We keep losing gas-panel jobs because we can't join plain stainless tube to a metal-gasket face seal port without welding on site. I want a straight connector for that: a 1/2 in female face seal on one end, a 1/2 in tube fitting on the other. Panel builders, analyser makers and vacuum labs would buy about 10,000 a year. It carries dry nitrogen, argon and helium at up to 240 bar at room temperature, or vacuum down to 1e-8 mbar, and sees -40 to 315 °C. Helium leakage must stay under 1e-8 std cm³/s, and people must be able to leak-check the port joint once it's made up.

The port has a 7/8-14 UNF male thread and takes a 19.8 x 11.2 x 0.7 mm gasket. Our sealing crest goes on a 14.5 mm circle, 14.2 mm in from the mouth. The tube is 12.7 mm, 12.83 at worst, and cut lists assume it goes 22.9 mm in. The port's bore is 10.2 mm; keep at least 9 mm clear all through. Stay under 80 mm long and inside a 35 mm circle, as lines run side by side. The pipework is rigid, so the connector has to come off the port sideways. Fitters carry inch spanners and go 1/8 turn past finger tight on face seals, 1 1/4 turns on tube fittings. No grease.

Aim for a factory cost under €20. We have lathes, mills, grinders, presses, welding and a clean room, and we buy in castings, forgings, sintered and moulded parts, plating, polishing and the common heat treatments.

---

## What the two ends have to carry

The worst gas load is 240 bar (24 MPa).

- **Port end:** gas pushes the joint apart over the 14.5 mm crest circle: 24 × π/4 × 14.5² = 4.0 kN. The load that presses the gasket comes on top, and has to be measured.
- **Tube end:** gas tries to blow the tube out: 24 × π/4 × 12.83² = 3.1 kN.
- **Tightening:** I estimate 60 N·m on the tube nut. With a torque factor of 0.15 to 0.2 on a 19.05 mm thread, that is 60 / (0.2 × 0.01905) = 16 kN, up to 21 kN. This, not gas, sizes the gripping parts.

Vacuum, helium and 315 °C rule out elastomers and grease in the gas space.

## Getting a loose nut behind a sealing head

The crest must not rotate on the gasket, so a loose nut pulls it up. The nut bears on a flange behind the crest. That flange is 20.1 mm across and the nut's back bore is 15.5 mm, so the nut cannot pass it. Nor can it pass the spanner hexagon or the tube thread at the other end.

| Question | Option | Verdict |
|---|---|---|
| Holding the nut | One-piece body, split collar added later | With the nut drawn back, less than one thread pitch still surrounds the collar halves. They could drop out |
| | Head screwed into the body | Adds a leak path and a thread that traps gas |
| | **Head and body butt welded through the nut** | One continuous wall, no extra seal |
| Gripping the tube | Elastomer ring | Helium permeates it, and 315 °C is too hot for common grades |
| | One metal ferrule | It must be hard to bite and soft enough to seal |
| | **Two ferrules** | The front one seals, the hard back one grips |

## Drawing the nut back far enough

To come off a rigid port sideways, the crest must emerge from the nut. That takes more than 14.2 mm of slide. The gland is 21 mm long and the body's hexagon starts 5.3 mm past the weld, so the 22.4 mm nut slides 18.1 mm and leaves the crest 3.9 mm clear of its mouth.

The nut has to pass the weld, so the weld band is 14.9 mm across, 0.3 mm clear all round. The close fits are the 15.2 mm journal in the nut's back bore and the 20.1 mm flange in its 20.4 mm bore, each with 0.3 mm of play on diameter.

## Sealing and checking the port joint

The crest is a round bead of 1 mm radius, 0.5 mm proud. An eighth of a turn advances the nut 1.814 / 8 = 0.23 mm and coins the gasket. The nut's 20.4 mm bore centres the gasket. Adding the nut's own play, the gasket can sit 0.45 mm off the bead, which still leaves about 1.2 mm of gasket inside the crest.

One 2 mm hole in a flat opens over the gasket's edge for the helium check. It begins 0.55 mm beyond the thread. One hole does the job, so I don't pay for a second.

## Closing two rings on the tube

The tube nut has a 3/4-20 UNEF thread, so 1 1/4 turns move it 1.25 × 1.27 = 1.59 mm. The front ferrule's 15° taper sits in a 20° cone, so its nose touches first and is pressed onto the tube. The first 0.1 / tan 20° = 0.27 mm takes up the play on a 12.7 mm tube.

The front ferrule's rear mouth then closes the back ferrule's nose. A shallow recess in the back ferrule's bore makes a hinge. Its smallest section is about 32 mm², so 16 to 21 kN gives 500 to 660 MPa. Strain-hardened 316 bar, at 515 MPa, would yield or come close to it. I use A286, cold drawn, aged to 860 MPa and nitrided to about 800 HV, four times the tube's hardness. 17-4PH would be as strong, but it slowly embrittles above about 300 °C. A286 is aged at about 720 °C, 400 °C above the hottest line, and stays tough there. It keeps about nine tenths of its yield at 315 °C: 0.9 × 860 = 770 MPa, still above the hinge's 660. Low-temperature carburised 316 would give a similar skin, but our heat treaters don't offer it.

After tightening, 2.7 mm remains between nut and hexagon, and the nut has at least a turn of full thread left for remakes.

## Walls at pressure

- **Shank beside the weld:** 14.3 over 10.2 mm. Equivalent stress is √3 × 24 × 14.3² / (14.3² − 10.2²) = 85 MPa.
- **Neck before the tube thread:** 17.3 over 12.9 mm. The same sum gives 94 MPa.
- **Ferrule cone:** the front ferrule wedges it open as well, which has to be tested.

Annealed 316L still yields at about 108 MPa at 315 °C, so shank and neck hold, but with little left for bending.

## Pieces and how they are made

At 10,000 a year and under €20, bar lathes suit every piece. Forgings or castings would need tooling, and every seat and thread would still be turned. Stock hexagon bar in inch spanner sizes needs no milled flats.

| Piece | Material | Process | What it asks of the shape |
|---|---|---|---|
| Gland | 316L | Turned from round bar, electropolished | Bead and bore cut together, bead never gripped |
| Body | 316L | Turned from 13/16 in hexagon, electropolished | Socket, cone and thread in one chucking; a neck for thread run-out |
| Female nut | 316 | Turned from 1 1/16 in hexagon, cross drilled, silvered inside | Hole clear of the thread |
| Front ferrule | 316, drawn to 300 HV | Turned, electropolished | A 0.2 mm land at the nose, no tumbling |
| Back ferrule | A286, cold drawn and aged | Turned in one chucking, electropolished, nitrided | Recess shallow enough for a boring tool |
| Tube nut | 316 | Turned from 7/8 in hexagon, silvered inside | Drive shoulder true to the thread |

The gland and both nuts need strain-hardened bar of at least 515 MPa, for the bead and the nuts' flanges. The silver stops the threads galling without grease and stays outside the gas. Nothing is bought finished; gasket and tube are the customer's.

## Building it around the weld

1. Slide the female nut over the gland's tail, mouth toward the bead.
2. Align gland and body within 0.1 mm, purge with argon and weld all round. Raised lips on both ends supply the metal, so no filler is needed.
3. Inspect the root, proof test at 1.5 times the rating, clean and helium test.
4. Put in the front ferrule, nose first, then the back ferrule, and run the tube nut on finger tight.
5. Cap the bead and bag.

## Check against the brief

| Target | Verdict |
|---|---|
| 240 bar at room temperature | Shank and neck hold by calculation; ferrule cone, grip and pull-out to be tested; port nut's flange to be worked out once the gasket load is measured |
| -40 to 315 °C | Back ferrule's steel stays tough at the hot end, and all the steels, being austenitic, at the cold end. Shank and neck hold by calculation if the line is supported, with 150 bar as the limit at 315 °C; ferrule cone, grip and seals to be tested |
| 1e-8 mbar, helium under 1e-8 std cm³/s | To be tested |
| Leak check when made up | Met: 2 mm hole at the gasket |
| Port and gasket sizes | Met: 7/8-14 UNF, crest on 14.5 mm, 14.2 mm deep |
| 12.83 mm tube, 22.9 mm in | Met: 12.9 mm bores, 22.9 mm with the nut finger tight |
| 9 mm clear | Met: 10.2 mm bores; weld root inspected on each |
| Under 80 mm, inside 35 mm | Met: 70.8 mm and 31.2 mm |
| Off the port sideways | Met: crest 3.9 mm clear |
| Inch spanners | Met: 1 1/16, 13/16 and 7/8 in |
| 1/8 turn, 1 1/4 turns | Travel met; sealing and bite to be tested |
| No grease | Met: silvered nuts |
| 10,000 a year | Bar turning suits it; capacity to be confirmed |
| Under €20 | Not costed; stock hexagons, a single test hole and filler-free welding serve it |

The trade-offs I accept, and two back ferrule risks that stay open (cracking and overtightening):

- A hot line needs its own support, because the shank has little strength to spare for bending. Its pressure rating must also fall with the yield, from 170 MPa cold to 108 MPa: 240 × 108 / 170 = 152, so the data sheet says 150 bar at 315 °C.
- The face seal has no hard stop, so the fitter's eighth of a turn sets it.
- A scratched bead scraps the whole welded fitting.
- New tube needs new ferrules.
- A cracked back ferrule could let the tube fly out, so the nitrided A286 must pass the grip and heat tests before release.
- At 75 N·m with low friction the back ferrule's hinge would reach about 830 MPa, close to yield when cold and past the 770 MPa left at 315 °C, so the real tightening torque must be measured early. If it tops about 70 N·m, the hinge must be made thicker before release.
- The 0.1 mm gap around the tube in its socket will pump out slowly.

design.py (build123d, millimetres) builds the pieces and their assembly, and ends with product, the parts list, where each made piece names the folder of its shop programs. Its other words: bodies: what moves as one, the first standing still; joins: how the copies of a body hold; joints: a tree, each at 0 in the pose drawn; after: joints that move first; stops: copies that meet at the end of a range; order: each copy with the way it comes from, and how far; show: about six seconds of the product at work; stands: false if it is held, hung or bolted down; comes_out: pulls right out; part_of: the larger machine; yearly: how many are made in a year; spec: the ratings, loads, sizes and flows of such a product.

FILE: design.py
"""Welded adapter: 1/2 in female face seal to 1/2 in two-ferrule tube fitting."""
from math import cos, radians, sqrt, tan

from build123d import *


# Each piece lies along its own z, from the face seal end (z = 0) to the tube end.
BORE = 10.2  # gas passage of the 1/2 in face seal
EDGE = 0.2  # broken edges
THREAD_PLAY = 0.06  # off a male thread and onto a female one, for fit and silver
BAR_YIELD = 515  # MPa at least: the nuts' flanges and the bead need strain-hardened bar

# Female nut: 1/2 in face seal, 7/8-14 UNF-2B
SEAL_THREAD, SEAL_PITCH = 22.23, 1.814
NUT_AF, NUT_L, NUT_BACK_BORE = 27, 22.4, 15.5
NUT_HEX_L, NUT_COLLAR_D = 19.5, 26
NUT_BEVEL, COLLAR_EDGE, MOUTH_CHAMFER = 30, 0.5, 0.3  # on both nuts
NUT_THREAD_L = 12.3  # runs out just before the test port
NUT_CORE_D = 20.4  # centres the 19.8 x 11.2 gasket
BEAD_DEPTH, GASKET_T = 14.2, 0.7  # mouth to bead, and the fitter's gasket
PORT_D, PORT_Z = 2, BEAD_DEPTH - GASKET_T / 2  # one leak test port, over the gasket

# Gland: 1/2 in face seal
BEAD_D, BEAD_R, BEAD_H = 14.5, 1, 0.5  # on the crest circle of the standard 1/2 in face seal
HEAD_D, BORE_CHAMFER = 18.8, 0.5
FLANGE_D, HEAD_L, FLANGE_END = 20.1, 3.3, 5.1  # the nut pulls on this flange
JOURNAL_D, JOURNAL_END = 15.2, 8.2
SHANK_D, GLAND_L = 14.3, 21
WELD_D, WELD_R = 14.9, 3.5  # raised lips, half on each piece, fused without filler

# Body: port for 1/2 in (12.7) tube, 3/4-20 UNEF-2A
TUBE_THREAD, TUBE_PITCH = 19.05, 1.27
TUBE_BORE = 12.9  # in socket, ferrules and nut: ASTM A269 tube is 12.83 at most
BODY_AF, BODY_L, BODY_BEVEL = 20.6, 25.4, 15
STUB_D, STUB_L, HEX_END = 14.7, 5.3, 13.8
NECK_D, NECK_END, NECK_R = 17.3, 16.8, 0.4
SOCKET_L = 12.7  # the tube stops 22.9 from the nut's end
SEAT_D, SEAT_ANGLE, SEAT_R = 15.1, 20, 0.3  # cone for the front ferrule, with a rounded mouth

# Ferrules
NOSE_D, FERRULE_D = 13.3, 15.6
FRONT_L, FRONT_ANGLE = 7.5, 15
CAM_D, CAM_ANGLE = 14.9, 45  # rear mouth that closes the back ferrule
BACK_L, BACK_ANGLE, BACK_WAIST_D = 3.5, 40, 14.7
BACK_WAIST_END, BACK_RIM_START = 1.8, 2.2
RECESS_D, RECESS_Z, RECESS_W = 13.3, 1.9, 1.8  # hinge behind the gripping nose
DRIVE_ANGLE = 15  # back ferrule against the nut's shoulder
ENTRY_D, ENTRY_ANGLE = 13.3, 30  # lead-in by which the tube centres the back ferrule
CASE_HRC, CASE_DEPTH = 64, 0.05  # the back ferrule's skin: 800 HV, four times as hard as the tube

# Tube nut: 3/4-20 UNEF-2B
CAP_AF, CAP_L, CAP_HEX_L, CAP_COLLAR_D = 22.2, 17.5, 14.8, 21.6
CAP_WALL = 2.5
CAP_THREAD_L = 10.8  # full thread for 1 1/4 turns (1.59) past finger tight, and a turn more for remakes
CAP_CORE_D, CAP_CORE_L = 17.8, 11.8
CAP_POCKET_D = 15.8  # keeps the back ferrule in line with the tube
FUNNEL_ANGLE = 30  # leads it into the pocket, and leaves the front ferrule's rim room to lift


def rise(run, angle):
    return run * tan(radians(angle))


def taper(large_d, small_d, angle):
    """Length of a cone between two diameters, at an angle to the axis."""
    return (large_d - small_d) / 2 / tan(radians(angle))


def half_chord(radius, height):
    """Half the width of an arc that stands so high."""
    return sqrt(height * (2 * radius - height))


def corners(af):
    return af / cos(radians(30))


def drive_face(d):
    """Height of the back ferrule's drive face at diameter d."""
    return BACK_L - taper(d, TUBE_BORE, 90 - DRIVE_ANGLE)


NUT_FLOOR = BEAD_DEPTH + FLANGE_END
CAP_FLOOR = CAP_L - CAP_WALL
FUNNEL_L = taper(CAP_CORE_D, CAP_POCKET_D, FUNNEL_ANGLE)
ENTRY_Z = drive_face(ENTRY_D) - taper(ENTRY_D, TUBE_BORE, ENTRY_ANGLE)

# Places along the product: female nut forward, tube nut finger tight
AXIS_Z, PORT_TURN = NUT_AF / 2, 120
BODY_X = BEAD_DEPTH + GLAND_L
FRONT_X = BODY_X + BODY_L - taper(SEAT_D, NOSE_D, SEAT_ANGLE)
BACK_X = FRONT_X + FRONT_L - taper(CAM_D, NOSE_D, CAM_ANGLE)
CAP_X = BACK_X + BACK_L - CAP_FLOOR
NUT_SLIDE = BODY_X + STUB_L - NUT_L
CAP_OFF = 6 * 360  # degrees until the tube nut is off its thread
CAP_TRAVEL = CAP_OFF / 360 * TUBE_PITCH
RATED_BAR, HOT_BAR = 240, 150  # at room temperature, and at 315 °C, where 316L yields sooner


def hexagon(af, length, face_d, bevel):
    """A length of hexagon bar, both ends bevelled outward from face_d."""
    drop = taper(corners(af) + 1, face_d, 90 - bevel)
    with BuildPart() as bar:
        with BuildSketch():
            RegularPolygon(af / 2, 6, major_radius=False, rotation=30)
        extrude(amount=length)
        with BuildSketch(Plane.XZ):
            r = (corners(af) + 1) / 2
            Polygon((0, 0), (face_d / 2, 0), (r, drop), (r, length - drop), (face_d / 2, length), (0, length), align=None)
        revolve(axis=Axis.Z, mode=Mode.INTERSECT)
    return bar.part


def rim(piece, d, z):
    """The circular edge of diameter d at height z."""
    return [e for e in piece.edges().filter_by(GeomType.CIRCLE) if abs(2 * e.radius - d) + abs(e.arc_center.Z - z) < 0.01]


UP = (Align.CENTER, Align.CENTER, Align.MIN)
DOWN = (Align.CENTER, Align.CENTER, Align.MAX)


def make_female_nut():
    with BuildPart() as nut:
        add(hexagon(NUT_AF, NUT_HEX_L, NUT_COLLAR_D, NUT_BEVEL))
        Cylinder(NUT_COLLAR_D / 2, NUT_L, align=UP)
        for d, depth in (SEAL_THREAD, NUT_THREAD_L), (NUT_CORE_D, NUT_FLOOR), (NUT_BACK_BORE, NUT_L):
            Cylinder(d / 2, depth, align=UP, mode=Mode.SUBTRACT)
        chamfer(rim(nut, SEAL_THREAD, 0), MOUTH_CHAMFER)
        chamfer(rim(nut, NUT_BACK_BORE, NUT_FLOOR) + rim(nut, NUT_BACK_BORE, NUT_L), EDGE)
        fillet(rim(nut, NUT_COLLAR_D, NUT_L), COLLAR_EDGE)
        with BuildSketch(Plane.YZ), Locations((0, PORT_Z)):
            Circle(PORT_D / 2)
        extrude(amount=NUT_AF, mode=Mode.SUBTRACT)
    return nut.part


def make_gland():
    with BuildPart() as gland:
        with Locations((0, 0, BEAD_H)):
            for d, end in (HEAD_D, HEAD_L), (JOURNAL_D, JOURNAL_END), (SHANK_D, GLAND_L):
                Cylinder(d / 2, end - BEAD_H, align=UP)
        with Locations((0, 0, HEAD_L)):
            Cylinder(FLANGE_D / 2, FLANGE_END - HEAD_L, align=UP)
        with Locations((0, 0, JOURNAL_END)):
            Cone(JOURNAL_D / 2, SHANK_D / 2, taper(JOURNAL_D, SHANK_D, 45), align=UP)
        with Locations((0, 0, GLAND_L)):
            Torus(WELD_D / 2 - WELD_R, WELD_R)
        split(bisect_by=Plane.XY.offset(GLAND_L), keep=Keep.BOTTOM)
        with Locations((0, 0, BEAD_R)):
            Torus(BEAD_D / 2, BEAD_R)
        Hole(BORE / 2)
        chamfer(rim(gland, BORE, BEAD_H), BORE_CHAMFER)
        chamfer(rim(gland, HEAD_D, BEAD_H) + rim(gland, FLANGE_D, HEAD_L) + rim(gland, FLANGE_D, FLANGE_END), EDGE)
    return gland.part


def make_body():
    lead = taper(TUBE_THREAD, NECK_D, 45)
    with BuildPart() as body:
        Torus(WELD_D / 2 - WELD_R, WELD_R)
        split(bisect_by=Plane.XY)
        with BuildSketch(Plane.XZ):
            Polygon((0, 0), (STUB_D / 2, 0), (STUB_D / 2, HEX_END), (NECK_D / 2, HEX_END),
                    (NECK_D / 2, NECK_END), (TUBE_THREAD / 2, NECK_END + lead), (TUBE_THREAD / 2, BODY_L - lead),
                    (NECK_D / 2, BODY_L), (0, BODY_L), align=None)
        revolve(axis=Axis.Z)
        with Locations((0, 0, STUB_L)):
            add(hexagon(BODY_AF, HEX_END - STUB_L, BODY_AF - EDGE, BODY_BEVEL))
        fillet(rim(body, STUB_D, STUB_L) + rim(body, NECK_D, HEX_END), NECK_R)
        with Locations((0, 0, BODY_L)):
            CounterBoreHole(BORE / 2, TUBE_BORE / 2, SOCKET_L)
            Cone(TUBE_BORE / 2, SEAT_D / 2, taper(SEAT_D, TUBE_BORE, SEAT_ANGLE), align=DOWN, mode=Mode.SUBTRACT)
        fillet(rim(body, SEAT_D, BODY_L), SEAT_R)
        chamfer(rim(body, BORE, BODY_L - SOCKET_L), EDGE)
    return body.part


def make_front_ferrule():
    with BuildPart() as ferrule:
        with BuildSketch(Plane.XZ):
            Polygon((TUBE_BORE / 2, 0), (NOSE_D / 2, 0), (FERRULE_D / 2, taper(FERRULE_D, NOSE_D, FRONT_ANGLE)),
                    (FERRULE_D / 2, FRONT_L), (CAM_D / 2, FRONT_L),
                    (TUBE_BORE / 2, FRONT_L - taper(CAM_D, TUBE_BORE, CAM_ANGLE)), align=None)
        revolve(axis=Axis.Z)
    return ferrule.part


def make_back_ferrule():
    with BuildPart() as ferrule:
        with BuildSketch(Plane.XZ):
            Polygon((TUBE_BORE / 2, 0), (NOSE_D / 2, 0), (BACK_WAIST_D / 2, taper(BACK_WAIST_D, NOSE_D, BACK_ANGLE)),
                    (BACK_WAIST_D / 2, BACK_WAIST_END), (FERRULE_D / 2, BACK_RIM_START),
                    (FERRULE_D / 2, drive_face(FERRULE_D)), (ENTRY_D / 2, drive_face(ENTRY_D)), (TUBE_BORE / 2, ENTRY_Z),
                    (TUBE_BORE / 2, RECESS_Z + RECESS_W / 2), (RECESS_D / 2, RECESS_Z),
                    (TUBE_BORE / 2, RECESS_Z - RECESS_W / 2), align=None)
        revolve(axis=Axis.Z)
    return ferrule.part


def make_tube_nut():
    slope = taper(CAP_POCKET_D, TUBE_BORE, 90 - DRIVE_ANGLE)
    with BuildPart() as nut:
        add(hexagon(CAP_AF, CAP_HEX_L, CAP_COLLAR_D, NUT_BEVEL))
        Cylinder(CAP_COLLAR_D / 2, CAP_L, align=UP)
        for d, depth in (TUBE_THREAD, CAP_THREAD_L), (CAP_CORE_D, CAP_CORE_L), (CAP_POCKET_D, CAP_FLOOR - slope), (TUBE_BORE, CAP_L):
            Cylinder(d / 2, depth, align=UP, mode=Mode.SUBTRACT)
        with Locations((0, 0, CAP_CORE_L)):
            Cone(CAP_CORE_D / 2, CAP_POCKET_D / 2, FUNNEL_L, align=UP, mode=Mode.SUBTRACT)
        with Locations((0, 0, CAP_FLOOR)):
            Cone(CAP_POCKET_D / 2, TUBE_BORE / 2, slope, align=DOWN, mode=Mode.SUBTRACT)
        chamfer(rim(nut, TUBE_THREAD, 0), MOUTH_CHAMFER)
        chamfer(rim(nut, TUBE_BORE, CAP_L), EDGE)
        fillet(rim(nut, CAP_COLLAR_D, CAP_L), COLLAR_EDGE)
    return nut.part


def on_axis(x):
    return Location((x, 0, AXIS_Z), (0, 90, 0))


if __name__ == "__main__":
    assembly = Compound(children=[
        on_axis(BODY_X) * make_body(),  # Body-1
        on_axis(BEAD_DEPTH) * make_gland(),  # Gland-1
        on_axis(0) * Rot(Z=PORT_TURN) * make_female_nut(),  # Female nut-1
        on_axis(FRONT_X) * make_front_ferrule(),  # Front ferrule-1
        on_axis(BACK_X) * make_back_ferrule(),  # Back ferrule-1
        on_axis(CAP_X) * make_tube_nut(),  # Tube nut-1
    ])


def thread(male, d, pitch, start, end):
    return [{"male": male, "d": d, "pitch": pitch, "from": [0, 0, start], "to": [0, 0, end]}]


STEEL = {"material": "stainless steel 316", "finish": "stainless steel"}
WELDED_STEEL = {**STEEL, "material": "stainless steel 316L"}
AXIS = {"on": "fitting", "at": [0, 0, AXIS_Z], "axis": [1, 0, 0]}
product = {
    "name": "Female face seal to tube fitting connector, 1/2 in",
    "yearly": 10000,
    "part_of": "process gas line",
    "stands": False,  # it hangs between the port and the tube
    "pieces": {
        "Body": {"folder": "body", **WELDED_STEEL, "threads": thread(True, TUBE_THREAD, TUBE_PITCH, NECK_END, BODY_L)},
        "Gland": {"folder": "gland", **WELDED_STEEL},
        "Female nut": {"folder": "female_nut", **STEEL, "inside": "silver", "threads": thread(False, SEAL_THREAD, SEAL_PITCH, 0, NUT_THREAD_L)},
        "Front ferrule": {"folder": "front_ferrule", **STEEL},
        # Nitrided A286 gives the skin of low-temperature carburised 316, for which the shop has no furnace, and stays tough at 315 °C
        "Back ferrule": {"folder": "back_ferrule", **STEEL, "material": "stainless steel A286"},
        "Tube nut": {"folder": "tube_nut", **STEEL, "inside": "silver", "threads": thread(False, TUBE_THREAD, TUBE_PITCH, 0, CAP_THREAD_L)},
    },
    "bodies": {"fitting": ["Body-1", "Gland-1"], "female nut": ["Female nut-1"], "tube nut": ["Tube nut-1"],
               "front ferrule": ["Front ferrule-1"], "back ferrule": ["Back ferrule-1"]},
    # Automatic TIG square butt, held in line within 0.1 and fused right through; argon in the bore keeps the root free of tint.
    # The root is inspected, and each weld is proof tested at 1.5 times the rating and helium tested.
    "joins": [["Gland-1", "Body-1", "weld"]],
    "joints": [
        {"name": "seal", "type": "turn-slide", "moves": "female nut", **AXIS, "range": [0, NUT_SLIDE]},
        {"name": "grip", "type": "screw", "moves": "tube nut", **AXIS, "pitch": TUBE_PITCH, "range": [0, CAP_OFF], "comes_out": True},
        # The ferrules lie loose, and also turn; they come out once the nut is off
        {"name": "back", "type": "slide", "moves": "back ferrule", **AXIS, "range": [0, CAP_TRAVEL], "comes_out": True, "after": {"grip": CAP_OFF}},
        {"name": "front", "type": "slide", "moves": "front ferrule", **AXIS, "range": [0, CAP_TRAVEL], "comes_out": True, "after": {"grip": CAP_OFF, "back": CAP_TRAVEL}},
    ],
    "stops": [
        {"joint": "seal.slide", "at": 0, "between": ["Female nut-1", "Gland-1"]},
        {"joint": "seal.slide", "at": NUT_SLIDE, "between": ["Female nut-1", "Body-1"]},
        {"joint": "grip", "at": 0, "between": ["Tube nut-1", "Back ferrule-1"]},  # finger tight, which a spanner passes
        {"joint": "back", "at": 0, "between": ["Back ferrule-1", "Front ferrule-1"]},
        {"joint": "front", "at": 0, "between": ["Front ferrule-1", "Body-1"]},
    ],
    "order": [{"put": ["Gland-1"]}] + [{"put": [copy], "from": [1, 0, 0], "travel": 40} for copy in (
        "Female nut-1", "Body-1", "Front ferrule-1", "Back ferrule-1", "Tube nut-1")],
    "show": [
        {"move": {"seal.slide": NUT_SLIDE}, "seconds": 1},
        {"move": {"seal.slide": 0, "seal.turn": -720}, "seconds": 2},
        {"move": {"grip": 1440}, "seconds": 1.5},
        {"move": {"grip": 0}, "seconds": 1.5},
    ],
    "spec": {
        "mates": [["Female nut-1", "face seal 1/2 female"], ["Tube nut-1", "two-ferrule tube port 1/2"]],
        "vacuum": ["Gland-1", "Body-1", "Front ferrule-1"], "mbar": 1e-8, "bake_c": 200,
        "wetted": ["Gland-1", "Body-1", "Front ferrule-1"], "meets": ["N2", "Ar", "He"],
        "bar": RATED_BAR, "range_c": [-40, 315],
        "size": [CAP_X + CAP_L, corners(NUT_AF), NUT_AF], "grams": 127,
        "loads": [{"in": "Body-1", "bar": RATED_BAR}, {"in": "Gland-1", "bar": RATED_BAR}, {"joint": "grip", "newton_metres": 60}],
        "flows": [{"of": "nitrogen", "bar": RATED_BAR, "bore": BORE, "in": [BEAD_DEPTH + 2, 0, AXIS_Z], "out": [FRONT_X - 2, 0, AXIS_Z]}],
    },
}
